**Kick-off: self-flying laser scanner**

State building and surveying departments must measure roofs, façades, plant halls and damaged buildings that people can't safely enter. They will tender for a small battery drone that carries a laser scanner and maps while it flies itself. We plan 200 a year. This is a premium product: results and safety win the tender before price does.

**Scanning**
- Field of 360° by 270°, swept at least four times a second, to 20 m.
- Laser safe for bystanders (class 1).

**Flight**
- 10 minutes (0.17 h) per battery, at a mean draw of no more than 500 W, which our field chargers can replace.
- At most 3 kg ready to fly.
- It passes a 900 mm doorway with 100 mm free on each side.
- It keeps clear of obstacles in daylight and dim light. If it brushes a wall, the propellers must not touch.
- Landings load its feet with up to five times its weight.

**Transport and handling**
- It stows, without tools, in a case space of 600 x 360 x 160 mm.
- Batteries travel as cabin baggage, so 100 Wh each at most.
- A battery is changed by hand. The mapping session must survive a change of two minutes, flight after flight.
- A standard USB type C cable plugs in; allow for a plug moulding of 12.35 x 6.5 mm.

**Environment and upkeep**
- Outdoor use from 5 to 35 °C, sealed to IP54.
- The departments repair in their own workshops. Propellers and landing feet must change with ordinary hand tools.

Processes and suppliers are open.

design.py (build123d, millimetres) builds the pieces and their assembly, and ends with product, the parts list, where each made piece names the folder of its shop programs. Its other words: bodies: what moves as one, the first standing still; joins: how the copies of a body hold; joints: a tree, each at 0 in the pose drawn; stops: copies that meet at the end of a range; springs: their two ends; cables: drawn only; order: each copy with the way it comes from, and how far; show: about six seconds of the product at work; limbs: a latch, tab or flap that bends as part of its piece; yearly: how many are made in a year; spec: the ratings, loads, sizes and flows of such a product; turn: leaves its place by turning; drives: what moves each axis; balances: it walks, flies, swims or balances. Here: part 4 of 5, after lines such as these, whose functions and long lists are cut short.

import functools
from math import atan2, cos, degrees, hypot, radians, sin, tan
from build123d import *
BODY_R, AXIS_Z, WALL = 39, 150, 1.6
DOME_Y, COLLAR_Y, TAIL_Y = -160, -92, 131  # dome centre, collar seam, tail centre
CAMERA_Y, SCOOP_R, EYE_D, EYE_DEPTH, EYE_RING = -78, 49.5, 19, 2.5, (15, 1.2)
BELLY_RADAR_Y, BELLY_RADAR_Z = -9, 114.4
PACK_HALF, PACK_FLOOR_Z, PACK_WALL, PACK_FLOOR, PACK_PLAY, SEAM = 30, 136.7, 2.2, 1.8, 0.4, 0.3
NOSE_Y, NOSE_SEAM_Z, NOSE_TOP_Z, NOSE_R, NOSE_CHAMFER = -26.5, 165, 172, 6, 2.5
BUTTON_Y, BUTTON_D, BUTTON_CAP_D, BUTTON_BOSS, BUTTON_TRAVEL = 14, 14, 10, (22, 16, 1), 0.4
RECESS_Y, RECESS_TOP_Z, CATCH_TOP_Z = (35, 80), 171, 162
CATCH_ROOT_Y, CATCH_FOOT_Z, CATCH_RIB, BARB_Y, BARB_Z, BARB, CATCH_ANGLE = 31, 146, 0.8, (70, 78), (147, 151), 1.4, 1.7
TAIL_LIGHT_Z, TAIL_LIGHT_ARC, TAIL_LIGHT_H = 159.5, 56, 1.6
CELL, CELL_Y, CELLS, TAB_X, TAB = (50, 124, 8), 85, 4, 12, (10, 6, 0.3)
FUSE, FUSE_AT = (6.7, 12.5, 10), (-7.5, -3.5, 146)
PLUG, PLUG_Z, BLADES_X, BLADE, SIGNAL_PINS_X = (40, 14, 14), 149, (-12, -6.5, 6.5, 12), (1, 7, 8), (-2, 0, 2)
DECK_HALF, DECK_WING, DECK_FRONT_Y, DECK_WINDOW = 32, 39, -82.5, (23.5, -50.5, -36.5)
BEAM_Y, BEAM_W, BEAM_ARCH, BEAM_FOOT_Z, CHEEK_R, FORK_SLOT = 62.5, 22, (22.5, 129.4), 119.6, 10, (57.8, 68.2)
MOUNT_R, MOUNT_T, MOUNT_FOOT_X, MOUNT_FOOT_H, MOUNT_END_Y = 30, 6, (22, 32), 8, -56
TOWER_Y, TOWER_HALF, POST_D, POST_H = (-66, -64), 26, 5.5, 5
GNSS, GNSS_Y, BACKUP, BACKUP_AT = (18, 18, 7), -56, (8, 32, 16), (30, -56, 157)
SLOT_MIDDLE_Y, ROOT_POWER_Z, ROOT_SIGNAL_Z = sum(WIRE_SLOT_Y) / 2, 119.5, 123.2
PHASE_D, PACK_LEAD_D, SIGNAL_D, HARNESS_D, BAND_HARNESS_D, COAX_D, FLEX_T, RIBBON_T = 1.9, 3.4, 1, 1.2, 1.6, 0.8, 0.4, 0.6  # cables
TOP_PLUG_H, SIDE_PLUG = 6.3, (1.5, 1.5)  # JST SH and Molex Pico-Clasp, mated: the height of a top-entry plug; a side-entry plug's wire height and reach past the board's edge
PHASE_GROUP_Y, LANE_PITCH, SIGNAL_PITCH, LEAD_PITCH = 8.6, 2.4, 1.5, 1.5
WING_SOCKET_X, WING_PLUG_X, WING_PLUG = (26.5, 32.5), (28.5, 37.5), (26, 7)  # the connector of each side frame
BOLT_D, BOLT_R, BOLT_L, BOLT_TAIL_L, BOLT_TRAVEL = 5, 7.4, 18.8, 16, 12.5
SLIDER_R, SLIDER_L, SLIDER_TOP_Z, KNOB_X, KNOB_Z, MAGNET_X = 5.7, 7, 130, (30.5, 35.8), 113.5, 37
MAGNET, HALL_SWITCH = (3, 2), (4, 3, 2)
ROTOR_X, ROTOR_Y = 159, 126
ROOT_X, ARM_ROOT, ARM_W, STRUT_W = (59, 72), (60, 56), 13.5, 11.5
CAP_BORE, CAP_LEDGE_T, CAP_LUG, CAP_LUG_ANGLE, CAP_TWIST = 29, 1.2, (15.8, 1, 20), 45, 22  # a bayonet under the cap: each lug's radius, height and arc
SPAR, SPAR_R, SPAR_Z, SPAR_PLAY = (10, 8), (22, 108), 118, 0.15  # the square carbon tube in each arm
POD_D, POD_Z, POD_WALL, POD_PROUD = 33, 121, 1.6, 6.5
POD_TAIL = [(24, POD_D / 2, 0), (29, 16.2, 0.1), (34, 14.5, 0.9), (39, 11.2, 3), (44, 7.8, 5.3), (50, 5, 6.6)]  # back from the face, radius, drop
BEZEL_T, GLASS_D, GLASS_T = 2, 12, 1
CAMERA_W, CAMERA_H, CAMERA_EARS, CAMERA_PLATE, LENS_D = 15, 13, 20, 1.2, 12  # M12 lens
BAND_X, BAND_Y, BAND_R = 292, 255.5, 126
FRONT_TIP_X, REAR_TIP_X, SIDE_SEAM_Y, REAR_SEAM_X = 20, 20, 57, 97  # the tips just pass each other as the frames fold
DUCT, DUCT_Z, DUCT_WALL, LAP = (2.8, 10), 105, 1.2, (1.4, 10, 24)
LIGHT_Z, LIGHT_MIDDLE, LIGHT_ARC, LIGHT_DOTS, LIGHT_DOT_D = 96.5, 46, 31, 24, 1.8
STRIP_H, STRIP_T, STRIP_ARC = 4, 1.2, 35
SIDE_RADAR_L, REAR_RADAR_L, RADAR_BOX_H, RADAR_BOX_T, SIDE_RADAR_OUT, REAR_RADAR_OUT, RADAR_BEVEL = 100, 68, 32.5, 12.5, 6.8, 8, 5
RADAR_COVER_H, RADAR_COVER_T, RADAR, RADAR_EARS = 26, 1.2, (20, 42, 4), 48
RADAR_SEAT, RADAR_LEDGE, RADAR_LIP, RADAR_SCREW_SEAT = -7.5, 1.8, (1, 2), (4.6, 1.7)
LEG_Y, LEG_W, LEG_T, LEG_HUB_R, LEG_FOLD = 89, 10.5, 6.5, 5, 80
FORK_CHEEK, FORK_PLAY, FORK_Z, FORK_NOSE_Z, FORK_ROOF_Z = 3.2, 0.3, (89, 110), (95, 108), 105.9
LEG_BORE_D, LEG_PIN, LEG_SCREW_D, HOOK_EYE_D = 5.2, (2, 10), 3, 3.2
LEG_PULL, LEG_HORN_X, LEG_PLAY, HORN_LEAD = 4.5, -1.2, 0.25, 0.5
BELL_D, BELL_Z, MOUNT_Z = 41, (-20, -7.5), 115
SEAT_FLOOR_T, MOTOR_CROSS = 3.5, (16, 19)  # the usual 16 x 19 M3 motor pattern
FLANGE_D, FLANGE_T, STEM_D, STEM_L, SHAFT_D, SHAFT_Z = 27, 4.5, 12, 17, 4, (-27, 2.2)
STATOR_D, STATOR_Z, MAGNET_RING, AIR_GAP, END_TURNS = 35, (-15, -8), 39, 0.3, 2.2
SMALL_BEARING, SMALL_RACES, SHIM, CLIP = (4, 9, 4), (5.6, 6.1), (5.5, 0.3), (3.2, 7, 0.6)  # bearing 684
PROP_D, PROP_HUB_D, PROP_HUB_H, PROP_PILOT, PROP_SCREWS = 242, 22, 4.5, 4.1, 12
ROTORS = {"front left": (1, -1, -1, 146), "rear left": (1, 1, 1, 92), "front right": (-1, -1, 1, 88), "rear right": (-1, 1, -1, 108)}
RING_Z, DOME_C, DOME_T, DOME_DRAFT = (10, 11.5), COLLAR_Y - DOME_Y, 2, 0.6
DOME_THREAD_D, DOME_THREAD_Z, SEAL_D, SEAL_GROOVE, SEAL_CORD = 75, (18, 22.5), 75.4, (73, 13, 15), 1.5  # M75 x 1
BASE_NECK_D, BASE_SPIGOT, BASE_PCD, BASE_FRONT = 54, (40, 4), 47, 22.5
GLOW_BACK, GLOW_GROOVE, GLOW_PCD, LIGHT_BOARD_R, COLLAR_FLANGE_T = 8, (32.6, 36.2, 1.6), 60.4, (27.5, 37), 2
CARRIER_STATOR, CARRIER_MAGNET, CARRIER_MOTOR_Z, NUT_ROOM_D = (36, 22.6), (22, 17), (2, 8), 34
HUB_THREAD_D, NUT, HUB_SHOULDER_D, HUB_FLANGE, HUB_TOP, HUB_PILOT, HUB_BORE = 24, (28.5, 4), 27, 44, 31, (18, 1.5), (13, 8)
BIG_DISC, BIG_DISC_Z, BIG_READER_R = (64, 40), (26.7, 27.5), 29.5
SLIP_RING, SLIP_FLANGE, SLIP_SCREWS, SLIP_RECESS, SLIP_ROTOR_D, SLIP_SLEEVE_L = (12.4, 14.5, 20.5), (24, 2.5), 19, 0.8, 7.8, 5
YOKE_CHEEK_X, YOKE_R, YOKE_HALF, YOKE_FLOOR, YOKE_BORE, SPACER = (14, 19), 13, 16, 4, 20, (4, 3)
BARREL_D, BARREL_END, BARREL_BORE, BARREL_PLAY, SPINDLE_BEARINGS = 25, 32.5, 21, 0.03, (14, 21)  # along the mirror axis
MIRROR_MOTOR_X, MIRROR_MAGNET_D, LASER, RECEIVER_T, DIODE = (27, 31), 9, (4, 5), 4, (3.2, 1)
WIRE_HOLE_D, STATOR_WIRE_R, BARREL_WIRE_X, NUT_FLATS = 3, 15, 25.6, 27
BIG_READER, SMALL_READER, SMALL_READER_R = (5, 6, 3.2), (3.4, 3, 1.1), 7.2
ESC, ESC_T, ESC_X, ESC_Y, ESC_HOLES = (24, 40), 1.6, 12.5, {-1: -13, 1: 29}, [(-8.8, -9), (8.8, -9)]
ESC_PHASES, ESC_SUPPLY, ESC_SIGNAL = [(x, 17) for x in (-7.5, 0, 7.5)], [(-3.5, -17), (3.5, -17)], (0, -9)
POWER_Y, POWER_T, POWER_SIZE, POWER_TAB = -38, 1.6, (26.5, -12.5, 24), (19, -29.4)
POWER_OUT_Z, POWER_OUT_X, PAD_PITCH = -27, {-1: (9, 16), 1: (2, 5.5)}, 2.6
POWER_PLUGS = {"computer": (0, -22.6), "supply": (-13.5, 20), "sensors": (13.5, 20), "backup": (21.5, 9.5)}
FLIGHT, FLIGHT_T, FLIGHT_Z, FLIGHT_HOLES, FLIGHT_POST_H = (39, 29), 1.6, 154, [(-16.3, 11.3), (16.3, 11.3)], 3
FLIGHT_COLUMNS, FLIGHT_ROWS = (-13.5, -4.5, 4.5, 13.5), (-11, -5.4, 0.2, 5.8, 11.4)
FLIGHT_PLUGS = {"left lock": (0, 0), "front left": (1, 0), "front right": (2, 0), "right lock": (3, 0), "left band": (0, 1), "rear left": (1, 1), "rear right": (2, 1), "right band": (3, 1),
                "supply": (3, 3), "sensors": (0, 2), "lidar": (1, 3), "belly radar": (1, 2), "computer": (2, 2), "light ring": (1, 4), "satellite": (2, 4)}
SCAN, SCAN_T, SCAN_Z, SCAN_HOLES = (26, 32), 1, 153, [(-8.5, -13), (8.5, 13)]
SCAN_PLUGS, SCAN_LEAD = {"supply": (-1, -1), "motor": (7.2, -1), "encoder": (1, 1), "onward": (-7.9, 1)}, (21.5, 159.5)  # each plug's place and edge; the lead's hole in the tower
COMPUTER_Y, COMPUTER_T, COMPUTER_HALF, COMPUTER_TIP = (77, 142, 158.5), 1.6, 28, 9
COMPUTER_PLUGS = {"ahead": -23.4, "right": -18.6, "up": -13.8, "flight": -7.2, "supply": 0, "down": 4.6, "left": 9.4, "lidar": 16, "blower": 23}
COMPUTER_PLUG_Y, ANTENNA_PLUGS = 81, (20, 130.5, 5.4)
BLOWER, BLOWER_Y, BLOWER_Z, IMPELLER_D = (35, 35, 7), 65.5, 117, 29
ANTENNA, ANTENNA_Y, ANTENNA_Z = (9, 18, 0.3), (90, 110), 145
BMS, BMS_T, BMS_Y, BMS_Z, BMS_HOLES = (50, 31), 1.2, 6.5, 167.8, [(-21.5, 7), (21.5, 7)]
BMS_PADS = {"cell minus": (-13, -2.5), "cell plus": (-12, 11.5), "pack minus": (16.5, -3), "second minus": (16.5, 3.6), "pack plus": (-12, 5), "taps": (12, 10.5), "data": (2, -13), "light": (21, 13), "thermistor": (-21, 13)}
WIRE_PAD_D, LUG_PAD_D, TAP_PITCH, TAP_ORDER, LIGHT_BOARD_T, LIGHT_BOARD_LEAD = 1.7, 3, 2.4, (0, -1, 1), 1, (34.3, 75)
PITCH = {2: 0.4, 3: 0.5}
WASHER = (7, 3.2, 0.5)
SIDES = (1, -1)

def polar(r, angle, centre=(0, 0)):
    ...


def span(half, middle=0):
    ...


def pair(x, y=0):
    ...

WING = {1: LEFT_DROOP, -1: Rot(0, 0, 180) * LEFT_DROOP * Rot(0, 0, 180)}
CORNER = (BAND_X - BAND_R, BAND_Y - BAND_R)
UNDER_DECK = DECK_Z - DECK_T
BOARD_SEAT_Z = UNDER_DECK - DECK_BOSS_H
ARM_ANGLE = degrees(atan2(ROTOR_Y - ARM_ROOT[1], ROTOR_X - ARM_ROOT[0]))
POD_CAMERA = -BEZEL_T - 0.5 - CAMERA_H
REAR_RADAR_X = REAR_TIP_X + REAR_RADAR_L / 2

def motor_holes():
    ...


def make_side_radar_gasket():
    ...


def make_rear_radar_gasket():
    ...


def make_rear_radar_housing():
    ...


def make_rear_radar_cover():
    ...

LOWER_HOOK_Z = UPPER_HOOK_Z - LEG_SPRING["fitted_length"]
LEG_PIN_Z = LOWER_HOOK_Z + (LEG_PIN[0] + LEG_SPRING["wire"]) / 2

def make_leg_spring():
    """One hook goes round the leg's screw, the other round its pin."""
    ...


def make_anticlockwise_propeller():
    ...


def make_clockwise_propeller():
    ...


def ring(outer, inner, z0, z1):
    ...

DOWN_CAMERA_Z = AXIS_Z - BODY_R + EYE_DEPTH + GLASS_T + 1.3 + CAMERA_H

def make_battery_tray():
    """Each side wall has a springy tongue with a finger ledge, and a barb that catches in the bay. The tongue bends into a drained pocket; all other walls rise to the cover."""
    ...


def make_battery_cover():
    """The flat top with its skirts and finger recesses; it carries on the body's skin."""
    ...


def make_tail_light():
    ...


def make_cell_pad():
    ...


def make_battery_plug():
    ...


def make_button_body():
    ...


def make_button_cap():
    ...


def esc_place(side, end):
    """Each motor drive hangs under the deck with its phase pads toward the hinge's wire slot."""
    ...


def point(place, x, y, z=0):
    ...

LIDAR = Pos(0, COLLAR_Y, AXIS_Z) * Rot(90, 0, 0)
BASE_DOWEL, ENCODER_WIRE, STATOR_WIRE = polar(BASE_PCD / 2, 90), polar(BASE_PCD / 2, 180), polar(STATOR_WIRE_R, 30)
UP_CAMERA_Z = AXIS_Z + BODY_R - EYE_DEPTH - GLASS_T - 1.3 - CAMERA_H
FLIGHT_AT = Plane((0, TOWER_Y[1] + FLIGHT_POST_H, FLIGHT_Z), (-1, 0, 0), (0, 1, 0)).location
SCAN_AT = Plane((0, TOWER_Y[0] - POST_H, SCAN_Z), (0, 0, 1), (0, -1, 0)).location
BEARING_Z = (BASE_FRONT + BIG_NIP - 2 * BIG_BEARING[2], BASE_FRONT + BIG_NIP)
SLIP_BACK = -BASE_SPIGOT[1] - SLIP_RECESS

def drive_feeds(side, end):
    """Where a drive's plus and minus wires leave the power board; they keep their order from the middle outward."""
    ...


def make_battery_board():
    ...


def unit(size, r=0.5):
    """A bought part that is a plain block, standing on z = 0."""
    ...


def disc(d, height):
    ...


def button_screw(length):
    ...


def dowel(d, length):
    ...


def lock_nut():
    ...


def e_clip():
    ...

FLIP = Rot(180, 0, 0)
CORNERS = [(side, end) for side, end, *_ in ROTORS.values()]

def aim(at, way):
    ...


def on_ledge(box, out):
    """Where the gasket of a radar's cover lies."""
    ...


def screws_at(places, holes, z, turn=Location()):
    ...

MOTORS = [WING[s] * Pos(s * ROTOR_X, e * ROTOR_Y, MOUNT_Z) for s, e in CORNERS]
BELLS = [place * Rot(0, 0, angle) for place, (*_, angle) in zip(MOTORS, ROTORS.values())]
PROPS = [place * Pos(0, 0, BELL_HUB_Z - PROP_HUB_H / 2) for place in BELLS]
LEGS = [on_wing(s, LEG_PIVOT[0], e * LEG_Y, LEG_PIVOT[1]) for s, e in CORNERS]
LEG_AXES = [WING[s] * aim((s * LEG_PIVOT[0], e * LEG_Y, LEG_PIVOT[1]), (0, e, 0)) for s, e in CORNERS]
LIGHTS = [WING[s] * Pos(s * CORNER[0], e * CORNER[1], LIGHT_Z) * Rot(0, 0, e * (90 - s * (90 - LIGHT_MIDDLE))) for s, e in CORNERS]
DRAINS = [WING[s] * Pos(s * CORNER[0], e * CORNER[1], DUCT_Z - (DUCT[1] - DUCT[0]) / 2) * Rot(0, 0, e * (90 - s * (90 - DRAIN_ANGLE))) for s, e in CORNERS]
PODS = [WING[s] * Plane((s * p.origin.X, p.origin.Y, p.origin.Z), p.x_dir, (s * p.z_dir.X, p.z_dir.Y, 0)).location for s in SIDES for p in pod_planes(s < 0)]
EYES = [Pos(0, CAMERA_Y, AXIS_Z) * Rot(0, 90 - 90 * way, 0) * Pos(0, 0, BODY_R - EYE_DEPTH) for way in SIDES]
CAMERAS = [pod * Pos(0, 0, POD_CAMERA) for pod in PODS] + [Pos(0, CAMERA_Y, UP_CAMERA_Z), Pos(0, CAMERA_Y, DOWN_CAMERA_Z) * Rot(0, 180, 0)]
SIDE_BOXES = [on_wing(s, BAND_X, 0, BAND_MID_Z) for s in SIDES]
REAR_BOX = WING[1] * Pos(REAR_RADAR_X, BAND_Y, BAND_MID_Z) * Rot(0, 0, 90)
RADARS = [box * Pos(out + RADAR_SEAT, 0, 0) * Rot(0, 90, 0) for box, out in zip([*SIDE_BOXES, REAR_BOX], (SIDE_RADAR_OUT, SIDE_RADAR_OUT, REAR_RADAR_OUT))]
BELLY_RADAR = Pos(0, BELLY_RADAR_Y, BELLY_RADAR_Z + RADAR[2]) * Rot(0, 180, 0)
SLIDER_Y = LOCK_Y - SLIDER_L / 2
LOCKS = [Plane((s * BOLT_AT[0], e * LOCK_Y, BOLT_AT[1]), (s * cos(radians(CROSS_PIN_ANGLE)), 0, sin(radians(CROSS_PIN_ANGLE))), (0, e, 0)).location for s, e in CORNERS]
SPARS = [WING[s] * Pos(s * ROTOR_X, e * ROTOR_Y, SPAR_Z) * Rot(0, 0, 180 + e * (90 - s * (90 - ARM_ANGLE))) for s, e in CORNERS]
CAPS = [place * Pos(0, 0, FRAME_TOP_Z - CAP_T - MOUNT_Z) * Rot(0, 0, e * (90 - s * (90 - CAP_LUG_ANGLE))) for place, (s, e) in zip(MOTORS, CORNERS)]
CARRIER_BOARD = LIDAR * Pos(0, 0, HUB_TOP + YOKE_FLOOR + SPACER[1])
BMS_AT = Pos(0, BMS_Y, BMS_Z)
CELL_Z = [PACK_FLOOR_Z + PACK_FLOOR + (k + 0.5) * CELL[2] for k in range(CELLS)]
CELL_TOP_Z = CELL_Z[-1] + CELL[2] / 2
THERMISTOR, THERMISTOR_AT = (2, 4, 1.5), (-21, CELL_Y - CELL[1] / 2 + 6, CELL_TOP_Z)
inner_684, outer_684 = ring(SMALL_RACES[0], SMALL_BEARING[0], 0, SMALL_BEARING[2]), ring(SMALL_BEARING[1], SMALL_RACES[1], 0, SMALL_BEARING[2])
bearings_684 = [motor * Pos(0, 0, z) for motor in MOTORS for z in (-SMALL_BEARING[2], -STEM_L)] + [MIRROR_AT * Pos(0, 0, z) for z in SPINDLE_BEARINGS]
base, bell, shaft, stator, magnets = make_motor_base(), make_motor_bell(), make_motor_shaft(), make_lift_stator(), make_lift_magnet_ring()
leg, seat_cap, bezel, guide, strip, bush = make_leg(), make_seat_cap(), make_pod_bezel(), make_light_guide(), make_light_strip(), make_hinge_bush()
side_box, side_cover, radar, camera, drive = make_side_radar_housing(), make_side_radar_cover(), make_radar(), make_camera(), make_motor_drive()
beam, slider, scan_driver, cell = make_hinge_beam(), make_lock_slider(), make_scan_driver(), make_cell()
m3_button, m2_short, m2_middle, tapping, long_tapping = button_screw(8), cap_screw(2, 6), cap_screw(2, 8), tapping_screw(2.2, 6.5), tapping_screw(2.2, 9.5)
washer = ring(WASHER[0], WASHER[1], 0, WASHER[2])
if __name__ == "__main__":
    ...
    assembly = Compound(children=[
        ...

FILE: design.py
        *[on_ledge(place, SIDE_RADAR_OUT) * make_side_radar_gasket() for place in SIDE_BOXES],  # Side radar gasket
        on_ledge(REAR_BOX, REAR_RADAR_OUT) * make_rear_radar_gasket(),  # Rear radar gasket-1
        REAR_BOX * make_rear_radar_housing(),  # Rear radar housing-1
        REAR_BOX * make_rear_radar_cover(),  # Rear radar cover-1
        *[place * radar for place in [*RADARS, BELLY_RADAR]],  # Radar
        *[place * long_tapping for place in screws_at(RADARS, [(0, y) for y in span(RADAR_EARS / 2)], RADAR_SCREW_SEAT[1] - RADAR_BOX_T - RADAR_SEAT, FLIP)],  # Radar screw
        *[place * bezel for place in PODS],  # Pod bezel
        *[place * Pos(0, 0, -GLASS_T) * disc(GLASS_D, GLASS_T) for place in PODS + EYES],  # Camera window
        *[place * camera for place in CAMERAS],  # Camera
        *[place * tapping for place in screws_at(CAMERAS[:-1], pair(CAMERA_EARS / 2), CAMERA_PLATE) + screws_at(CAMERAS[-1:], pair(CAMERA_EARS / 2), 0, FLIP)],  # Camera screw
        *[place * leg for place in LEGS],  # Leg
        *[place * Pos(0, 0, LOWER_HOOK_Z) * make_leg_spring() for place in LEGS],  # Leg spring
        *[place * aim((0, -LEG_PIN[1] / 2, LEG_PIN_Z), (0, 1, 0)) * dowel(*LEG_PIN) for place in LEGS],  # Leg pin
        *[place * Pos(0, 0, -LEG_W / 2 - FORK_PLAY - FORK_CHEEK) * FLIP * button_screw(22) for place in LEG_AXES],  # Leg screw
        *[place * Pos(0, 0, LEG_W / 2 + FORK_PLAY + FORK_CHEEK) * lock_nut() for place in LEG_AXES],  # Leg nut
        # lift motors
        *[place * base for place in MOTORS],  # Motor base
        *[place * stator for place in MOTORS],  # Lift stator
        *[place * outer_684 for place in bearings_684],  # Bearing outer ring
        *[place * inner_684 for place in bearings_684],  # Bearing inner ring
        *[place * washer for place in screws_at(MOTORS, motor_holes(), SEAT_FLOOR_T)],  # Motor washer
        *[place * m3_button for place in screws_at(MOTORS, motor_holes(), SEAT_FLOOR_T + WASHER[2])],  # Motor screw, thread lock
        *[place * bell for place in BELLS],  # Motor bell
        *[place * shaft for place in BELLS],  # Motor shaft
        *[place * magnets for place in BELLS],  # Lift magnet ring
        *[place * ring(SHIM[0], SHAFT_D + 0.1, 0, SHIM[1]) for place in BELLS],  # Shim
        *[place * Pos(0, 0, SHIM[1]) * e_clip() for place in BELLS],  # Shaft clip
        *[place * make_clockwise_propeller() for place in PROPS[::3]],  # Clockwise propeller
        *[place * make_anticlockwise_propeller() for place in PROPS[1:3]],  # Anticlockwise propeller
        *[place * button_screw(10) for place in screws_at(PROPS, pair(PROP_SCREWS / 2), -PROP_HUB_H / 2, FLIP)],  # Propeller screw, thread lock
        # battery
        Location() * make_battery_tray(),  # Battery tray-1
        Location() * make_battery_cover(),  # Battery cover-1
        *[Pos(0, CELL_Y, z) * cell for z in CELL_Z],  # Cell
        Pos(0, CELL_Y, CELL_TOP_Z) * make_cell_pad(),  # Cell pad-1
        Pos(THERMISTOR_AT) * unit(THERMISTOR),  # Thermistor-1
        Pos(0, NOSE_Y, PLUG_Z) * make_battery_plug(),  # Battery plug-1
        Pos(FUSE_AT) * unit(FUSE),  # Pack fuse-1
        BMS_AT * make_battery_board(),  # Battery board-1
        Pos(0, BUTTON_Y, BMS_Z + BMS_T) * make_button_body(),  # Power switch-1
        Pos(0, BUTTON_Y, BMS_Z + BMS_T) * make_button_cap(),  # Power button-1
        Location() * make_tail_light(),  # Tail light-1
    ])


# ======================================================================== wiring
BEND = 3.4  # bend radius in cable diameters
POWER_LANE_Z, SIGNAL_LANE_Z, COAX_LANE_Z = 123, 120, 119
ROOT_LANE_X, SEAT_LANE_Z, DUCT_X = sum(ROOT_X) / 2, 121.6, BAND_X + DUCT_WALL + DUCT[0] / 2
SPAR_POWER_Z, SPAR_SIGNAL_Z, UNDER_CAMERA_Z = SPAR_Z - 2.4, SPAR_Z + 2.2, POD_Z - 8.4
SIDE_NAMES = {1: "left", -1: "right"}


def run(body, *corners, place=Location()):
    """Corners (x, y, z) of a cable on one body; a fourth number is the radius of that bend."""
    return [(body, point(place, *c[:3]), *c[3:]) for c in corners]


def in_wing(s, *corners):
    return run(f"{SIDE_NAMES[s]} frame", *[(s * c[0], *c[1:]) for c in corners], place=WING[s])


def in_body(s, *corners):
    return run("body", *[(s * c[0], *c[1:]) for c in corners])


def cable(d, colour, corners):
    """Straight runs joined by round bends."""
    ways = [(b[1] - a[1]).normalized() for a, b in zip(corners, corners[1:])]
    through = [(*corners[0][:2], ways[0])]
    for (body, at, *radius), before, after in zip(corners[1:], ways, ways[1:]):
        r, turn, normal = radius[0] if radius else BEND * d, before.get_angle(after), before.cross(after)
        if turn > 0.5:
            inward = normal.cross(before).normalized()
            start, steps = at - before * r * tan(radians(turn / 2)), int(turn // (16 if radius else 50)) + 1
            for a in (radians(turn * k / steps) for k in range(steps + 1)):
                through.append((body, start + before * r * sin(a) + inward * r * (1 - cos(a)), before * cos(a) + inward * sin(a)))
    through.append((*corners[-1][:2], ways[-1]))
    return {"d": d, "finish": f"{colour} rubber", "through": [[body, [round(v, 2) for v in at], [round(v, 3) for v in way]] for body, at, way in through]}


def in_arm(end, r, lane, z):
    """A place in an arm, r from the motor's axis and so far beside the arm's middle."""
    x, y = polar(lane, ARM_ANGLE + 90, polar(-r, ARM_ANGLE, (ROTOR_X, ROTOR_Y)))
    return x, end * y, z


def root_corner(end, lane, z):
    """Where that lane of the root bar turns into the arm."""
    x = ROOT_LANE_X - lane
    return x, end * (ARM_ROOT[1] + (x - ARM_ROOT[0]) * tan(radians(ARM_ANGLE)) + lane / cos(radians(ARM_ANGLE))), z


def flight_plug(name):
    column, row = FLIGHT_PLUGS[name]
    return tuple(point(FLIGHT_AT, FLIGHT_COLUMNS[column], FLIGHT_ROWS[row], FLIGHT_T + TOP_PLUG_H))


def down_from_flight(name, x, z):
    """From a plug of the flight board down through the deck's window."""
    start = flight_plug(name)
    y = DECK_WINDOW[1] + LEAD_PITCH * (1 + FLIGHT_PLUGS[name][1])
    return run("body", start, (start[0], y, start[2]), (x, y, z))


def from_computer(name):
    """From a plug of the computer board forward, under the rear beam."""
    x, z = COMPUTER_PLUGS[name], BOARD_SEAT_Z - COMPUTER_T - 1.6
    return run("body", (x, COMPUTER_PLUG_Y - 1, z), (min(max(x, 0.2 * x - 14), 0.2 * x + 14), BEAM_Y + BEAM_W / 2 + 1, z))


def to_nose(aside=0.0):
    """The lane along the belly from the rear beam to the front one, and one beside it."""
    return [(6.5 + aside, 49, 126), (6.5 + aside, 45, 126), (6.5 + aside, 38, COAX_LANE_Z), (6.5 + aside, 20, COAX_LANE_Z), (11 + aside, -30, COAX_LANE_Z), (11 + aside, -52, COAX_LANE_Z), (14.2 + aside, -70, BEAM_ARCH[1] - 1.9)]


def rotor_cables(name):
    """Two supply wires and a signal lead to the drive; three phases from it to the wing's socket, and from its plug through the spar to the windings."""
    s, e, *_ = ROTORS[name]
    pads = lambda places: [(abs(p.X), p.Y, p.Z) for p in (point(esc_place(s, e), *at, ESC_T) for at in places)]
    for colour, out_x, (x, y, z) in zip(("red", "black"), map(abs, drive_feeds(s, e)), pads(ESC_SUPPLY)):
        splay = [(out_x, y - 24, POWER_LANE_Z), (x, y - 9, POWER_LANE_Z)] * (e > 0)
        yield cable(PHASE_D, colour, in_body(s, (out_x, POWER_Y, POWER_LANE_Z), *splay, (x, y, POWER_LANE_Z), (x, y, z)))
    (x, y, z), lane = pads([ESC_SIGNAL])[0], 6.5 - 2 * e
    turn_off = [(lane, y - 12, SIGNAL_LANE_Z)]
    yield cable(SIGNAL_D, "white", down_from_flight(name, s * lane, SIGNAL_LANE_Z) + in_body(s, *turn_off, (x, y, SIGNAL_LANE_Z), (x, y, z - TOP_PLUG_H)))
    for k, (x, y, z) in enumerate(sorted(pads(ESC_PHASES))):
        slot_y, lane = SLOT_MIDDLE_Y + e * (PHASE_GROUP_Y + LANE_PITCH * (1 - k)), LANE_PITCH * (1 - k)
        yield cable(PHASE_D, "black", in_body(s, (x, y, z), (x, y, POWER_LANE_Z), (WING_SOCKET_X[0], slot_y, POWER_LANE_Z)))
        yield cable(PHASE_D, "black", in_body(s, (WING_PLUG_X[1], slot_y, POWER_LANE_Z)) + in_wing(
            s, (ROOT_X[0] - 5, slot_y, ROOT_POWER_Z), (ROOT_LANE_X - lane, slot_y, ROOT_POWER_Z), root_corner(e, lane, SPAR_POWER_Z),
            in_arm(e, SPAR_R[0] - 0.5, lane, SPAR_POWER_Z), in_arm(e, 15, lane, MOUNT_Z + STATOR_Z[1] + END_TURNS + PHASE_D / 2)))


def to_socket(s, k):
    """The end of signal lane k in the body."""
    return in_body(s, (WING_SOCKET_X[0], SLOT_MIDDLE_Y + SIGNAL_PITCH * (k - 1), ROOT_SIGNAL_Z))


def to_pod(s, k, forward=False):
    """Lane k from the wing's plug through the root bar, the front spar, the motor seat and a strut, into a camera pod."""
    y, lane, low = SLOT_MIDDLE_Y + SIGNAL_PITCH * (k - 1), LANE_PITCH * (1 - k), POD_Z - POD_TAIL[-1][2]
    aside = 0.9 - 1.8 * bool(k)
    strut = (lambda r, z: (ROTOR_X, -ROTOR_Y - r, z)) if forward else (lambda r, z: (ROTOR_X + r, -ROTOR_Y - aside, z))
    face = POD_PROUD + (BAND_Y - ROTOR_Y if forward else BAND_X - ROTOR_X)
    inside = [strut(face - 22, POD_Z), strut(face + POD_CAMERA - 1.5, POD_Z)] if k else [strut(face - 21, UNDER_CAMERA_Z)]
    root = [(ROOT_X[0] - 3, y, ROOT_SIGNAL_Z), (ROOT_LANE_X - lane, y, ROOT_SIGNAL_Z), root_corner(-1, lane, SPAR_SIGNAL_Z), in_arm(-1, SPAR_R[0] + 1, lane, SPAR_SIGNAL_Z), in_arm(-1, 16, lane, SEAT_LANE_Z)]
    seat = [in_arm(-1, 11, 0.6 * lane, SEAT_LANE_Z), strut(0, SEAT_LANE_Z + 2), strut(12, SEAT_LANE_Z)] if forward else [strut(0, SEAT_LANE_Z), strut(22, SEAT_LANE_Z)]
    return in_body(s, (WING_PLUG_X[1], y, ROOT_SIGNAL_Z)) + in_wing(s, *root, *seat, strut(face - 58, low), strut(face - 35, low), *inside)

def side_cables(s):
    """Lock sensors, side camera, antennas, and the harness to the side radar, which feeds the light strips."""
    side, high, low, under = SIDE_NAMES[s], DUCT_Z + 2.7, DUCT_Z - 4.2, UNDER_DECK - 1.2
    lock = down_from_flight(f"{side} lock", s * FLIGHT_COLUMNS[-1], under)
    yield cable(COAX_D, "grey", lock + in_body(s, (MAGNET_X - HALL_SWITCH[0] / 2, lock[-1][1].Y, under)))
    yield cable(COAX_D, "grey", in_body(s, *[(x, e * y, under) for e in (-1, 1) for x, y in [(MAGNET_X + 1.4, SLIDER_Y), (DECK_WING + 0.5, SLIDER_Y - 6)][::-e]]))
    yield cable(BAND_HARNESS_D, "grey", down_from_flight(f"{side} band", s * 15, SIGNAL_LANE_Z - 0.2) + in_body(s, (15, SLOT_MIDDLE_Y - SIGNAL_PITCH, SIGNAL_LANE_Z - 0.2)) + to_socket(s, 0))
    yield cable(BAND_HARNESS_D, "grey", to_pod(s, 0) + in_wing(
        s, (DUCT_X, -ROTOR_Y, UNDER_CAMERA_Z, 5.1), (DUCT_X, -ROTOR_Y, low + 1.3, 5.1), (DUCT_X, 14 - ROTOR_Y, low + 1.3), (DUCT_X, -LEG_Y, high), (DUCT_X, -RADAR[1] / 2, high)))
    for k, name in [(1, side)] + [(2, "ahead")] * (s < 0):
        x = 17 + 1.3 * k
        yield cable(COAX_D, "blue", from_computer(name) + in_body(s, (x, BEAM_Y - BEAM_W / 2, 126), (x, 38, SIGNAL_LANE_Z), (x, SLOT_MIDDLE_Y + SIGNAL_PITCH * (k - 1), SIGNAL_LANE_Z)) + to_socket(s, k))
        yield cable(COAX_D, "blue", to_pod(s, k, k == 2))
    for e in SIDES:
        r, first = DUCT_X - CORNER[0], LIGHT_MIDDLE - STRIP_ARC / 2
        on_arc = lambda radius, angle, z: (polar(radius, angle, CORNER)[0], e * polar(radius, angle, CORNER)[1], z)
        half = (first - 4) / 2
        yield cable(FLEX_T, "orange", in_wing(s, (DUCT_X, e * RADAR[1] / 2, DUCT_Z), (DUCT_X, e * SIDE_SEAM_Y / 2, DUCT_Z), (DUCT_X, e * LEG_Y, low), (*on_arc(r / cos(radians(half)), half, low), r - 2),
                                              on_arc(r - 0.3, first - 2.2, low), on_arc(BAND_R + STRIP_T + 0.3, first - 0.2, LIGHT_Z)))
    for k, y in enumerate(ANTENNA_Y):
        plug_y, z, x = ANTENNA_PLUGS[1] + ANTENNA_PLUGS[2] * (1 - k), under - 0.5 + 0.7 * k, DECK_HALF + 0.45
        yield cable(0.6, "grey", in_body(s, (ANTENNA_PLUGS[0], plug_y, 128.7), (COMPUTER_HALF + 1, plug_y, 128.7), (x - 1.8, plug_y - 1.5, z), (x, y, z), (x, y, ANTENNA_Z - 3)))


def body_cables():
    """Computer, upward and downward cameras, belly radar, blower, satellite receiver, light ring and backup store."""
    z, (plug_x, plug_z) = AXIS_Z + POWER_PLUGS["computer"][1], POWER_PLUGS["backup"]
    yield cable(2.4, "red", run("body", (0, POWER_Y, z), (0, POWER_Y + 8, z - 0.8), (0, BEAM_Y, z - 0.8), (0, COMPUTER_PLUG_Y - 1, z)))
    mouth, lane, back = AXIS_Z + POWER_SIZE[2] + SIDE_PLUG[1], POWER_Y - 8, POWER_Y + SIDE_PLUG[0]
    for x, y, h in map(flight_plug, ("supply", "sensors")):
        yield cable(SIGNAL_D, "red", run("body", (x, y, h), (x, lane, h), (x, lane, mouth + 3.5), (x, back, mouth + 3.5), (x, back, mouth)))
    for colour, s in (("red", 1), ("black", -1)):
        start, end, y, h = BACKUP_AT[0] + s * PAD_PITCH / 2, plug_x - s * PAD_PITCH / 2, POWER_Y + 4.2 + s, AXIS_Z + plug_z
        for side in SIDES:
            yield cable(COAX_D, colour, in_body(side, (start, BACKUP_AT[1] + BACKUP[1] / 2, h), (start, y, h), (end, y, h), (end, POWER_Y, h)))
    yield cable(SIGNAL_D, "white", down_from_flight("computer", -2, SIGNAL_LANE_Z) + run("body", (-2, 38, SIGNAL_LANE_Z), (-4, 49, 126)) + from_computer("flight")[::-1])
    yield cable(SIGNAL_D, "grey", down_from_flight("belly radar", 2.5, BELLY_RADAR_Z + 1.6) + run("body", (5, BELLY_RADAR_Y - RADAR[1] / 2, BELLY_RADAR_Z + 1.6)))
    yield cable(COAX_D, "red", from_computer("blower") + in_body(1, (19.5, BLOWER_Y + 2, BLOWER_Z + 4), (BLOWER[0] / 2, BLOWER_Y - 4, BLOWER_Z + 3.5)))
    ends = {"down": [(14.2, CAMERA_Y - 4.5, 131), (6, CAMERA_Y - 4.5, 131.6), (0, CAMERA_Y, DOWN_CAMERA_Z + 1.9)],
            "up": [(14.2, CAMERA_Y - 1, 129.6), (10.5, DECK_FRONT_Y - 1.7, 131.6), (10.5, DECK_FRONT_Y - 1.7, 139), (6, CAMERA_Y - 4, 144), (6, CAMERA_Y - 4, 158), (0, CAMERA_Y, 165), (0, CAMERA_Y, UP_CAMERA_Z - 1.5)]}
    for s, name in zip(SIDES, ends):
        yield cable(COAX_D, "blue", from_computer(name) + in_body(s, *to_nose(), *ends[name]))
    x, y, z = flight_plug("satellite")
    yield cable(COAX_D, "white", run("body", (x, y, z), *[(x, GNSS_Y + GNSS[1] / 2 + 3.2, h) for h in (z, UP_CAMERA_Z + 3)], (x, GNSS_Y + GNSS[1] / 2, UP_CAMERA_Z + 3)))
    x, y, z = flight_plug("light ring")
    lead = [(*polar(*LIGHT_BOARD_LEAD), h) for h in (GLOW_BACK - LIGHT_BOARD_T, -3)]
    yield cable(COAX_D, "green", run("body", *lead, place=LIDAR) + run("body", (15, CAMERA_Y - 4, 179.5), (15, -44.5, 176), (x, -44.5, z), (x, y, z)))


def scan_plug(place, name, *reaches):
    """The mouth of a scan driver's plug, and places so much further out from the board's edge, in the lidar's axes."""
    x, edge = SCAN_PLUGS[name]
    return [tuple(point(LIDAR.inverse() * place, x, edge * (SCAN[1] / 2 + SIDE_PLUG[1] + reach), SCAN_T + SIDE_PLUG[0])) for reach in (0, *reaches)]


def lidar_cables():
    """One scan driver works the carrier; the other rides on it, in front of the slip ring, and works the mirror. The rangefinder's Ethernet passes both."""
    still, turning = (functools.partial(run, body, place=LIDAR) for body in ("body", "lidar carrier"))
    behind, floor, lane = -MOUNT_T - 4.6, HUB_TOP + YOKE_FLOOR + RIBBON_T, TOWER_Y[1] + 16
    x, y, z = flight_plug("lidar")
    yield cable(RIBBON_T, "red", run("body", (x, y, z), (x, lane, z), (SCAN_LEAD[0], lane, SCAN_LEAD[1]), (SCAN_LEAD[0], TOWER_Y[0] - 1, SCAN_LEAD[1])) + still(*scan_plug(SCAN_AT, "supply", 4)[::-1]))
    mouth, out = scan_plug(SCAN_AT, "motor", 3)
    yield cable(COAX_D, "black", still(mouth, out, (*out[:2], behind - 1), (*STATOR_WIRE, behind), (*STATOR_WIRE, CARRIER_MOTOR_Z[0] - 2)))
    mouth, out = scan_plug(SCAN_AT, "encoder", 2.5)
    yield cable(FLEX_T, "orange", still(mouth, out, (*out[:2], behind), (*ENCODER_WIRE, behind + 2.4), (*ENCODER_WIRE, BASE_FRONT + 2.9), (BIG_READER[0] / 2 - BIG_READER_R, 0, BASE_FRONT + 2.9)))
    mouth, out = scan_plug(SCAN_AT, "onward", 2.2)
    yield cable(RIBBON_T, "grey", still(mouth, out, (*out[:2], behind), (-1, 0, behind), (-1, 0, SLIP_BACK)))
    yield cable(RIBBON_T, "yellow", from_computer("lidar") + in_body(1, *to_nose(1.6), (12.5, DECK_FRONT_Y - 1.7, 131.6), (12.5, DECK_FRONT_Y - 1.7, 139), (7, COLLAR_Y - behind, 145)) + still((1, 0, behind), (1, 0, SLIP_BACK)))
    mouth, out = scan_plug(CARRIER_BOARD, "supply", 2.5)
    yield cable(RIBBON_T, "grey", turning((mouth[0], 0, SLIP_RING[2]), (mouth[0], 0, floor), (*out[:2], floor), out, mouth))
    into = lambda s, dx, end: [(s * BARREL_WIRE_X + dx, -s * y, DOME_C) for y in (BARREL_D / 2 + 6.5, 8.7 + 0.3 * s)] + [(s * end[0] + dx, -s * end[1], DOME_C)]
    receiver = (BARREL_END - RECEIVER_T - 0.2, 5)
    yield cable(COAX_D, "black", turning(*scan_plug(CARRIER_BOARD, "motor", 3), *into(1, 0, (MIRROR_MOTOR_X[0] - 1, 6.5))))
    yield cable(RIBBON_T, "grey", turning(*scan_plug(CARRIER_BOARD, "onward", 2.5), *into(-1, -0.35, receiver)))
    yield cable(RIBBON_T, "yellow", turning((-2, 1.5, SLIP_RING[2]), (-2, 1.5, floor), (-4, SCAN[1] / 2 + 7, floor), *into(-1, 0.35, receiver)))
    mouth, out = scan_plug(CARRIER_BOARD, "encoder", 1.8)
    yield cable(FLEX_T, "orange", turning(mouth, out, (YOKE_CHEEK_X[0] - 3, out[1], out[2] + 4), *[(YOKE_CHEEK_X[0] - 0.6, y, DOME_C - SMALL_READER_R) for y in (13, SMALL_READER[1] / 2)]))


def battery_cables():
    """Four cells in series with a tap at each link, through the protection board and the fuse to all four blades of the plug."""
    pack, tab_y, plug_y = functools.partial(run, "battery"), CELL_Y - CELL[1] / 2 - TAB[1], NOSE_Y + PLUG[1]
    pad = lambda name, z=0.0: tuple(point(BMS_AT, *BMS_PADS[name], z))
    for k in range(1, CELLS):
        x, (tap_x, tap_y, top), z = TAB_X * (-1) ** (k + 1), pad("taps"), (CELL_Z[k - 1] + CELL_Z[k]) / 2
        yield cable(3, "grey", pack((x, tab_y + 2.5, CELL_Z[k - 1] + TAB[2] / 2), (x, tab_y + 2.5, CELL_Z[k] - TAB[2] / 2)))
        tap_x += TAP_PITCH * TAP_ORDER[k - 1]
        yield cable(0.6, "white", pack((tap_x, tap_y, top), (tap_x, tap_y, z), (x * (1 - 1.5 / TAB_X), tab_y + 2.5, z)))
    x, y, z = pad("cell minus")
    yield cable(PACK_LEAD_D, "black", pack((x, tab_y, CELL_Z[0]), (x, y, CELL_Z[0]), (x, y, z)))
    x, y, z = pad("cell plus")
    yield cable(PACK_LEAD_D, "red", pack((x, y, CELL_Z[-1] + TAB[2] / 2), (x, y, z)))
    x, y, z = pad("pack plus")
    yield cable(PACK_LEAD_D, "red", pack((x, y, z), (x, y, FUSE_AT[2] + FUSE[2] + 3, 3.1 * PACK_LEAD_D), (FUSE_AT[0], FUSE_AT[1] + 4, FUSE_AT[2] + FUSE[2])))
    for x, end_x in zip(span(PACK_LEAD_D / 2, FUSE_AT[0]), BLADES_X):
        yield cable(PACK_LEAD_D, "red", pack((x, FUSE_AT[1] - FUSE[1] / 2, PLUG_Z + 2), (end_x, plug_y, PLUG_Z + 2)))
    for name, d, colour, end_x, up in (("pack minus", PACK_LEAD_D, "black", BLADES_X[3], 2), ("second minus", PACK_LEAD_D, "black", BLADES_X[2], -1.5), ("data", SIGNAL_D, "white", 0, 2)):
        x, y, z = pad(name)
        yield cable(d, colour, pack((x, y, z), (x, y, PLUG_Z + up), (end_x, plug_y, PLUG_Z + up)))
    (x, y, z), over = pad("thermistor", BMS_T), CELL_TOP_Z + 0.8
    yield cable(FLEX_T, "white", pack((x, y, z), (x, y, over), (x, THERMISTOR_AT[1] - THERMISTOR[1] / 2, over)))
    x, y, z = pad("light", BMS_T)
    yield cable(FLEX_T, "orange", pack((x, y, z), (x, y, over), (x, TAIL_Y + 8, over), (8, TAIL_Y + 21, over), (0, TAIL_Y + 30, TAIL_LIGHT_Z), (0, TAIL_Y + 35.2, TAIL_LIGHT_Z)))


def rear_radar_cable():
    z, y = DUCT_Z + 2.7, BAND_Y + DUCT_X - BAND_X
    return cable(HARNESS_D, "grey", in_wing(1, (DUCT_X, RADAR[1] / 2, z), (DUCT_X, y, z, DUCT_X - CORNER[0]), (REAR_RADAR_X + RADAR[1] / 2, y, z)))


# ======================================================================== product
SATIN, GLOSS, ANODISED = "#18191b paint", "#030304 paint", "#1b1c1e anodised"
UP, DOWN, FORE, AFT, LEFT, RIGHT = [0, 0, 1], [0, 0, -1], [0, -1, 0], [0, 1, 0], [1, 0, 0], [-1, 0, 0]
PROP_NAMES = ["Clockwise propeller-1", "Anticlockwise propeller-1", "Anticlockwise propeller-2", "Clockwise propeller-2"]


def made(material, finish, *names):
    return {name: {"folder": name.lower().replace(" ", "_"), "material": material, "finish": finish} for name in names}


def standard(size, *names):
    return {name: {"bought": size} for name in names}


def bought(what, finish, grams, **more):
    return {"bought": what, "finish": finish, "grams": grams, **more}


def thread(male, d, start, end, pitch=None):
    return {"male": male, "d": d, "pitch": pitch or PITCH[d], "from": list(start), "to": list(end)}


def copies(name, *numbers):
    return [f"{name}-{n}" for n in numbers]


def each(n, *names):
    """Copy n of each of these pieces."""
    return [f"{name}-{n}" for name in names]


def nth(name, n, count=2):
    """The nth set of that many copies."""
    return copies(name, *range(count * (n - 1) + 1, count * n + 1))


def where(place, *at):
    return [round(v, 3) for v in point(place, *(at or (0, 0, 0)))]


def toward(place, *way):
    return [round(v, 5) for v in point(place, *way) - place.position]


def put(what, way, travel=40, **more):
    return {"put": [what] if isinstance(what, str) else what, "from": way, "travel": travel, **more}


def group(name, first, *steps):
    return {"group": name, "steps": [{"put": [first]}, *steps]}


def bearing(n):
    return each(n, "Bearing outer ring", "Bearing inner ring")


def wing_parts(s):
    """A side's number, its name, its corners, its cameras and its radars."""
    return (1, "Left", (1, 2), (1,), (1, 3)) if s > 0 else (2, "Right", (3, 4), (2, 3), (2,))


def wing_body(s):
    n, side, corners, cameras, radars = wing_parts(s)
    own = [f"{side} root frame-1"] + [f"{side} {end} {part}-1" for part in ("frame", "guard") for end in ("front", "rear")] + each(n, "Side radar housing", "Side radar cover", "Side radar gasket", "Wire grommet")
    own += each(1, "Rear radar housing", "Rear radar cover", "Rear radar gasket") * (s > 0)
    for k in corners:
        own += each(k, "Arm spar", "Hinge bush", "Seat cap", "Cap gasket", "Light guide", "Light strip", "Drain mesh", "Leg spring", "Leg screw", "Leg nut", "Motor base", "Lift stator") + nth("Bearing outer ring", k)
        own += nth("Motor washer", k, 4) + nth("Motor screw, thread lock", k, 4)
    return own + [c for k in cameras for c in each(k, "Pod bezel", "Camera window", "Camera") + nth("Camera screw", k)] + [c for k in radars for c in each(k, "Radar") + nth("Radar screw", k)]


def wing_joins(s):
    n, side, corners, cameras, radars = wing_parts(s)
    root = f"{side} root frame-1"
    bonds = [(f"Wire grommet-{n}", root)] + [("Rear radar housing-1", "Left rear guard-1")] * (s > 0)
    presses = []
    for k, end in zip(corners, ("front", "rear")):
        frame, band = f"{side} {end} frame-1", f"{side} {end} guard-1"
        bonds += [(f"Arm spar-{k}", root), (f"Arm spar-{k}", frame), (band, frame), (band, f"Side radar housing-{n}"), (f"Light guide-{k}", band), (f"Drain mesh-{k}", band), each(k, "Light strip", "Light guide"), each(k, "Leg pin", "Leg"),
                  each(k, "Lift stator", "Motor base"), each(k, "Lift magnet ring", "Motor bell"), *[(c, f"Motor base-{k}") for c in nth("Bearing outer ring", k)],
                  *[(c, f"Motor shaft-{k}") for c in nth("Bearing inner ring", k)]]
        presses += [(f"Hinge bush-{k}", root), each(k, "Motor shaft", "Motor bell")]
    for k in cameras:
        bonds += [(f"Pod bezel-{k}", f"{side} front frame-1"), each(k, "Camera window", "Pod bezel")]
    return joined("glue", *bonds) + joined("press", *presses)


def joined(how, *pairs):
    return [[*two, how] for two in pairs]


def motor_steps(k):
    up, down = toward(MOTORS[k - 1], *UP), toward(MOTORS[k - 1], *DOWN)
    return [group(f"bell {k}", f"Motor bell-{k}", put(f"Motor shaft-{k}", up), put(f"Lift magnet ring-{k}", up)),
            group(f"motor {k}", f"Motor base-{k}", put(bearing(2 * k - 1), up), put(bearing(2 * k), down), put(f"Lift stator-{k}", down), put(f"@bell {k}", down),
                  put(f"Shim-{k}", up), put(f"Shaft clip-{k}", toward(BELLS[k - 1], *RIGHT)))]


def wing_steps(s):
    """The seats are bonded onto the spars in a jig that takes the root by its bushes. The band is bonded up by itself and lifted onto the frame; motors and cameras follow."""
    n, side, corners, cameras, radars = wing_parts(s)
    up, down = toward(WING[s], *UP), toward(WING[s], *DOWN)
    band = [put(f"{side} front guard-1", FORE), put(f"{side} rear guard-1", AFT)] + [put("Rear radar housing-1", toward(WING[s], *RIGHT))] * (s > 0)
    arms = [put(what, toward(SPARS[k - 1], *RIGHT), 90) for k, end in zip(corners, ("front", "rear")) for what in (f"Arm spar-{k}", f"{side} {end} frame-1")]
    bushes = [put(f"Hinge bush-{k}", toward(LEG_AXES[k - 1], *DOWN), 15) for k in corners]
    rest = [*bushes, *arms, put(f"Wire grommet-{n}", toward(WING[s], -s, 0, 0)), put(f"@{side} band", down, 60)]
    for k in radars:
        out = toward(RADARS[k - 1], *UP)
        lid = each(1, "Rear radar gasket", "Rear radar cover") if k == 3 else each(n, "Side radar gasket", "Side radar cover")
        band += [*[put(c, out) for c in (f"Radar-{k}", *lid)], put(nth("Radar screw", k), toward(RADARS[k - 1], *DOWN))]
    for k in corners:
        inward, outer_end = toward(LIGHTS[k - 1], *RIGHT), toward(LEG_AXES[k - 1], *UP)
        inner_end = [-v for v in outer_end]
        band += [put(f"Light guide-{k}", inward), put(f"Light strip-{k}", inward), put(f"Drain mesh-{k}", toward(DRAINS[k - 1], *RIGHT)), put(f"@leg {k}", down), put(f"Leg screw-{k}", inner_end, 25), put(f"Leg nut-{k}", outer_end, 15)]
        rest += [put(f"@motor {k}", down), put(nth("Motor washer", k, 4), up), put(nth("Motor screw, thread lock", k, 4), up), put(f"Cap gasket-{k}", up),
                 put(f"Seat cap-{k}", up, turn={"at": where(CAPS[k - 1]), "axis": up, "angle": s * CORNERS[k - 1][1] * CAP_TWIST})]
    for k in cameras:
        out = toward(PODS[k - 1], *UP)
        rest += [put(f"Camera-{k}", out), put(nth("Camera screw", k), out), put(f"Pod bezel-{k}", out), put(f"Camera window-{k}", out)]
    legs = [group(f"leg {k}", f"Leg-{k}", put(f"Leg spring-{k}", up), put(f"Leg pin-{k}", AFT, 15)) for k in corners]
    return [*motor_steps(corners[0]), *motor_steps(corners[1]), *legs, group(f"{side} band", f"Side radar housing-{n}", *band), group(f"{side} wing", f"{side} root frame-1", *rest)]


def lock_copies(k):
    return each(k, "Lock slider", "Lock bolt", "Lock pin", "Lock magnet")


def lock_steps(k):
    """Each lock is built on its guide, and is then pressed into the beam by the guide's head."""
    out = toward(LOCKS[k - 1], *UP)
    return group(f"lock {k}", f"Bolt guide-{k}", *[put(c, out) for c in each(k, "Lock spring", "Lock slider", "Lock bolt")], put(f"Lock pin-{k}", toward(LOCKS[k - 1], *LEFT), 20), put(f"Lock magnet-{k}", UP))


def lengthwise(name, turns=0):
    """The turn that brings a propeller along the body, after that many whole turns in its own sense."""
    *_, hand, angle = ROTORS[name]
    return hand * (360 * turns + hand * (90 - angle) % 180)


def hinge(name, on, place, way=UP, **more):
    return {"name": name, "type": "hinge", "on": on, "moves": name, "at": where(place), "axis": toward(place, *way), **more}


def folded_for(s):
    """What has to move before a side frame folds."""
    names = [name for name, row in ROTORS.items() if row[0] == s]
    return {f"{name} {part}": to for name in names for part, to in (("lock", BOLT_TRAVEL), ("leg.slide", LEG_PULL), ("leg.turn", LEG_FOLD), ("rotor", lengthwise(name)))}


def guard_of(name):
    return " ".join(name.split()[::-1]).capitalize() + " guard-1"


def all_four(part, to):
    return {f"{name} {part}": to for name in ROTORS}


LIFT_MOTOR = "frameless brushless motor kit 3507, 12N14P, 880 rpm/V, 14.8 V, 20 A"
CARRIER_MOTOR, MIRROR_MOTOR = "frameless brushless motor kit 36 x 6, 5 V, 0.6 A", "frameless brushless motor kit 21 x 4, 5 V, 0.8 A"
CARRIER_ENCODER, MIRROR_ENCODER = "reflective optical encoder kit with index, disc 64, 5 V", "reflective optical encoder kit with index, disc 18, 5 V"
SLIP_RING_NAME, BLOWER_NAME, SWITCH_NAME = "capsule slip ring 12.4, 12 ways, 2 A, for 100 Mbit Ethernet", "blower fan with brushless motor, 35 x 35 x 7, 5 V, 1 W, 1.4 l/s, IP55", "sealed push switch 14, 24 V, 50 mA, with ring light"
BATTERY_CONNECTOR, WING_CONNECTOR = "blade battery connector, 4 x 40 A and 3 signals, keyed", "sealed keyed connector, 6 x 25 A, 2 coax and 4 signals"
CARRIER_BEARING = "thin-section ball bearing 6705, 25 x 32 x 4, of a pair matched for back-to-back preload"

pieces = {
    **made("PA12", SATIN, *[f"{side} {end} {part}" for side in ("Left", "Right") for end in ("front", "rear") for part in ("frame", "guard")], "Left root frame", "Right root frame",
           "Seat cap", "Pod bezel", "Leg", "Side radar housing", "Side radar cover", "Rear radar housing", "Rear radar cover", "Hull", "Belly", "Collar ring", "Battery tray", "Battery cover"),
    **made("PA12", "black plastic", "Tower", "Lock slider"),
    **made("aluminium 6061-T6", ANODISED, "Deck", "Hinge beam", "Lidar mount", "Lidar base", "Bearing retainer", "Carrier hub", "Carrier nut", "Yoke", "Mirror housing", "Mirror rotor", "Lens barrel", "Motor base", "Motor bell"),
    **made("aluminium 6063-T6", ANODISED, "Heat sink"),
    **made("stainless steel 303", "stainless steel", "Motor shaft", "Lock bolt"),
    **made("stainless steel 304", "stainless steel", "Lock spring", "Leg spring"),
    **made("PA6-GF30", "#141416 plastic", "Clockwise propeller", "Anticlockwise propeller"),
    **made("PC", GLOSS.replace("paint", "plastic"), "Dome window"),
    **made("PC", "#8fe39a plastic", "Light ring"),
    **made("resin", "#d8d8d2 plastic", "Light guide"),
    **made("silicone", "black rubber", "Port plug"),
    **made("rubber", "black rubber", "Wire grommet"),
    **made("foam", "dark grey foam", "Cell pad", "Cap gasket", "Side radar gasket", "Rear radar gasket", "Bay seal", "Duct gasket", "Collar gasket"),
    **made("brass C260", "brass", "Balance weight"),
    **made("brass C360", "brass", "Bolt guide"),
    **made("FR4", "green plastic", "Motor drive", "Power board", "Flight board", "Scan driver", "Computer board", "Battery board", "Light board"),
    **standard("ISO7380 M3x8", "Motor screw, thread lock", "Belly screw"), **standard("ISO7380 M3x10", "Propeller screw, thread lock"), **standard("ISO7380 M3x22", "Leg screw"), **standard("ISO10642 M3x8", "Deck screw"),
    **standard("ISO4762 M3x12", "Lidar screw"), **standard("ISO4762 M3x16", "Mount screw"), **standard("ISO4762 M2x5", "Slip ring screw"), **standard("ISO4762 M2x6", "Drive screw", "Retainer screw"),
    **standard("ISO4762 M2x8", "Sink screw", "Yoke screw"), **standard("ISO4762 M2x10", "Collar screw"), **standard("ISO4762 M2x12", "Long yoke screw"),
    **standard("TAPPING 2.2x6.5", "Board screw", "Camera screw"), **standard("TAPPING 2.2x9.5", "Radar screw", "Tower screw"),
    **standard("TAPPING 2.9x19", "Front hull screw"), **standard("TAPPING 2.9x9.5", "Rear hull screw"),
    **standard("ISO2338 3x8", "Dowel"), **standard("ISO2338 3x16", "Front dowel"), **standard("ISO2338 4x22", "Hinge pin", "Stop pin"), **standard("ISO7089 M3", "Motor washer"),
    **standard("ISO10511 M3", "Leg nut"), **standard("DIN6799 3.2", "Shaft clip"), **standard("MAGNET 3x2", "Lock magnet"), **standard("ORING 73x1.5", "Dome seal"), **standard("ORING 38x1", "Base seal"),
    **standard("BEARING 684", "Bearing outer ring", "Bearing inner ring"), **standard("ISO2338 2x12", "Lock pin"), **standard("ISO2338 2x10", "Leg pin"), **standard("ISO4026 M2x4", "Barrel screw"),
    "Carrier bearing outer ring": bought(CARRIER_BEARING, "steel", 3.2),
    "Carrier bearing inner ring": bought(CARRIER_BEARING, "steel", 3.9),
    "Arm spar": bought("square carbon-fibre tube 10 x 10 x 1, cut to 86", "black plastic", 4.8),
    "Wing socket": bought(WING_CONNECTOR + ", socket", "black plastic", 3.5),
    "Wing plug": bought(WING_CONNECTOR + ", plug", "black plastic", 3),
    "Slip ring sleeve": bought("silicone sleeve 13 x 7.3 x 5", "white rubber", 0.5, material="silicone"),
    "Wire sleeve": bought("polyurethane grommet sleeve 3 x 2 x 3", "white plastic", 0.02),
    "Vent mesh": bought("water-repellent polyester vent mesh, self-adhesive, open to air", "black plastic", 0.05, flexible=True),
    "Drain mesh": bought("stainless steel wire mesh with 0.5 openings, cut to 6 x 6, open to air", "stainless steel", 0.04, flexible=True),
    "Desiccant": bought("desiccant tablet 14 x 5 x 3.4, self-adhesive", "white plastic", 0.3),
    "Shim": bought("shim washer 4 x 5.5 x 0.3, stainless", "stainless steel", 0.03),
    "Spacer": bought("brass spacer 2.2 x 4 x 3", "brass", 0.2),
    "Hinge bush": bought("flanged polymer plain bush 4 x 5.5 x 8", "dark grey plastic", 0.2),
    "Lift stator": bought(LIFT_MOTOR, "copper", 48),
    "Lift magnet ring": bought(LIFT_MOTOR, "steel", 10),
    "Carrier stator": bought(CARRIER_MOTOR, "copper", 30),
    "Carrier magnet ring": bought(CARRIER_MOTOR, "steel", 7),
    "Mirror stator": bought(MIRROR_MOTOR, "copper", 8),
    "Mirror magnet ring": bought(MIRROR_MOTOR, "steel", 1.5),
    "Carrier encoder disc": bought(CARRIER_ENCODER, "chrome", 4),
    "Carrier encoder reader": bought(CARRIER_ENCODER, "black plastic", 0.3),
    "Mirror encoder disc": bought(MIRROR_ENCODER, "chrome", 0.3),
    "Mirror encoder reader": bought(MIRROR_ENCODER, "black plastic", 0.1),
    "Slip ring body": bought(SLIP_RING_NAME, "black plastic", 7, threads=[thread(False, 2, (x, 0, SLIP_BACK), (x, 0, SLIP_BACK + SLIP_FLANGE[1])) for x in span(SLIP_SCREWS / 2)]),
    "Slip ring rotor": bought(SLIP_RING_NAME, "black plastic", 2),
    "Mirror": bought("elliptical front-surface mirror 24 x 17 x 1, gold", "chrome", 0.8, material="glass"),
    "Receiver lens": bought("moulded aspheric lens 16, focal length 14, cored", "clear", 2, material="glass"),
    "Rangefinder": bought("pulsed laser rangefinder module, 830 nm, class 1, 14.8 V, 2 W, 100 Mbit Ethernet and sync output", "dark grey plastic", 6),
    "Camera": bought("camera module, 1.6 MP global shutter, M12 lens, coax link, 0.6 W", "#0a0a0c plastic", 7),
    "Camera window": bought("coated glass window 12 x 1", "clear", 0.3, material="glass"),
    "Radar": bought("60 GHz radar sensor module, 5 V, 1 W, CAN", "dark grey plastic", 7),
    "Light strip": bought("flexible RGB LED strip 4 wide, 5 V, 0.5 W, sealed, black back", "black plastic", 0.6, flexible=True),
    "Tail light": bought("flexible LED bar, 5 segments, 3.3 V, sealed", "#2a2c2e plastic", 0.3, flexible=True),
    "Lock sensor": bought("potted Hall switch, 3.3 V", "black plastic", 0.2),
    "Compute module": bought("system on module, 8 cores, 5 camera inputs, 7 to 20 V, 12 W", "steel", 14),
    "Radio module": bought("LTE and WLAN module, 3.3 V, 2 W", "steel", 2.5),
    "USB socket": bought("USB type C socket for surface mounting, 8.9 x 7.3 x 3.2", "steel", 0.9),
    "Antenna": bought("self-adhesive flexible antenna 9 x 18", "black plastic", 0.2),
    "Satellite receiver": bought("GNSS receiver with patch antenna and compass, 3.3 V", "#c9b48f plastic", 9),
    "Backup store": bought("backup battery, lithium polymer 11.1 V 0.1 Ah, 30 C, charge 2 C, with protection, balancer and thermistor", "blue plastic", 10),
    "Thermal pad": bought("thermal pad 30 x 30 x 1.2", "grey rubber", 3, material="silicone"),
    "Gap pad": bought("thermal pad 22 x 4 x 2.8", "grey rubber", 0.7, material="silicone"),
    "Blower housing": bought(BLOWER_NAME, "black plastic", 6),
    "Blower impeller": bought(BLOWER_NAME, "black plastic", 2),
    "Cell": bought("lithium polymer battery cell 3.7 V 6.75 Ah, 15 C", "aluminium", 128),
    "Pack fuse": bought("fuse 60 A, 32 V, solder terminals, 12.5 x 10 x 6.7", "black plastic", 1.7),
    "Thermistor": bought("NTC thermistor 10 k", "black plastic", 0.1),
    "Battery plug": bought(BATTERY_CONNECTOR + ", receptacle", "black plastic", 14),
    "Battery socket": bought(BATTERY_CONNECTOR + ", header", "black plastic", 12),
    "Power switch": bought(SWITCH_NAME, "#55575a plastic", 1.2),
    "Power button": bought(SWITCH_NAME, "black plastic", 0.3),
}
pieces["Light guide"]["flexible"] = True  # its thin back is bowed to set the pegs in one after another
# The other screws in metal have a dry nylon patch, since liquid thread lock would craze the dome and the light ring
for name in ("Leg screw", "Leg nut", "Radar screw", "Belly screw", "Propeller screw, thread lock"):
    pieces[name]["finish"] = "#222325 zinc flake"
for name in ("Leg pin", "Lock pin", "Hinge pin", "Stop pin"):
    pieces[name]["finish"] = "stainless steel"
pieces["Dome window"]["threads"] = [thread(False, DOME_THREAD_D, (0, 0, DOME_THREAD_Z[0] - 1), (0, 0, BASE_FRONT + 1.5), 1)]
pieces["Lidar base"]["threads"] = [thread(True, DOME_THREAD_D, (0, 0, DOME_THREAD_Z[0]), (0, 0, DOME_THREAD_Z[1]), 1)]
pieces["Carrier nut"]["threads"] = [thread(False, HUB_THREAD_D, (0, 0, 0), (0, 0, NUT[1]), 0.75)]
pieces["Carrier hub"]["threads"] = [thread(True, HUB_THREAD_D, (0, 0, CARRIER_MOTOR_Z[1] + 0.6), (0, 0, BEARING_Z[0] - 1.5), 0.75)]

NUMBERED = list(enumerate(ROTORS, 1))
CATCH_BOX = ((PACK_HALF - PACK_WALL - CATCH_RIB - 0.5, BODY_R + 1), (CATCH_ROOT_Y, RECESS_Y[1]), (CATCH_FOOT_Z - 0.5, RECESS_TOP_Z))
product = {
    "name": "Flying laser scanner, a quadcopter drone",
    "yearly": 200,
    "pieces": pieces,
    "bodies": {
        "body": ["Deck-1"],
        **{f"{SIDE_NAMES[s]} frame": wing_body(s) for s in SIDES},
        **{f"{name} rotor": each(k, "Motor bell", "Motor shaft", "Lift magnet ring", "Shim", "Shaft clip") + nth("Bearing inner ring", k) + [PROP_NAMES[k - 1]] + nth("Propeller screw, thread lock", k) for k, name in NUMBERED},
        **{f"{name} leg": each(k, "Leg", "Leg pin") for k, name in NUMBERED},
        **{f"{name} lock": lock_copies(k) for k, name in NUMBERED},
        "lidar carrier": each(1, "Carrier hub", "Carrier nut", "Slip ring sleeve", "Carrier magnet ring", "Carrier encoder disc", "Slip ring rotor", "Yoke", "Mirror housing", "Mirror stator", "Mirror encoder reader",
                              "Lens barrel", "Receiver lens", "Rangefinder") + ["Scan driver-2", "Wire sleeve-2", "Wire sleeve-3"] + nth("Yoke screw", 1) + nth("Long yoke screw", 1) + nth("Spacer", 1) + nth("Bearing outer ring", 5)
                         + nth("Carrier bearing inner ring", 1) + nth("Barrel screw", 1),
        "lidar mirror": each(1, "Mirror rotor", "Mirror", "Mirror magnet ring", "Mirror encoder disc", "Balance weight") + nth("Bearing inner ring", 5),
        "blower": ["Blower impeller-1"],
        "battery": each(1, "Battery tray", "Battery cover", "Cell pad", "Thermistor", "Battery plug", "Pack fuse", "Battery board", "Power switch", "Tail light") + nth("Cell", 1, CELLS) + nth("Board screw", 5),
        "power button": ["Power button-1"],
        "port plug": ["Port plug-1"],
    },
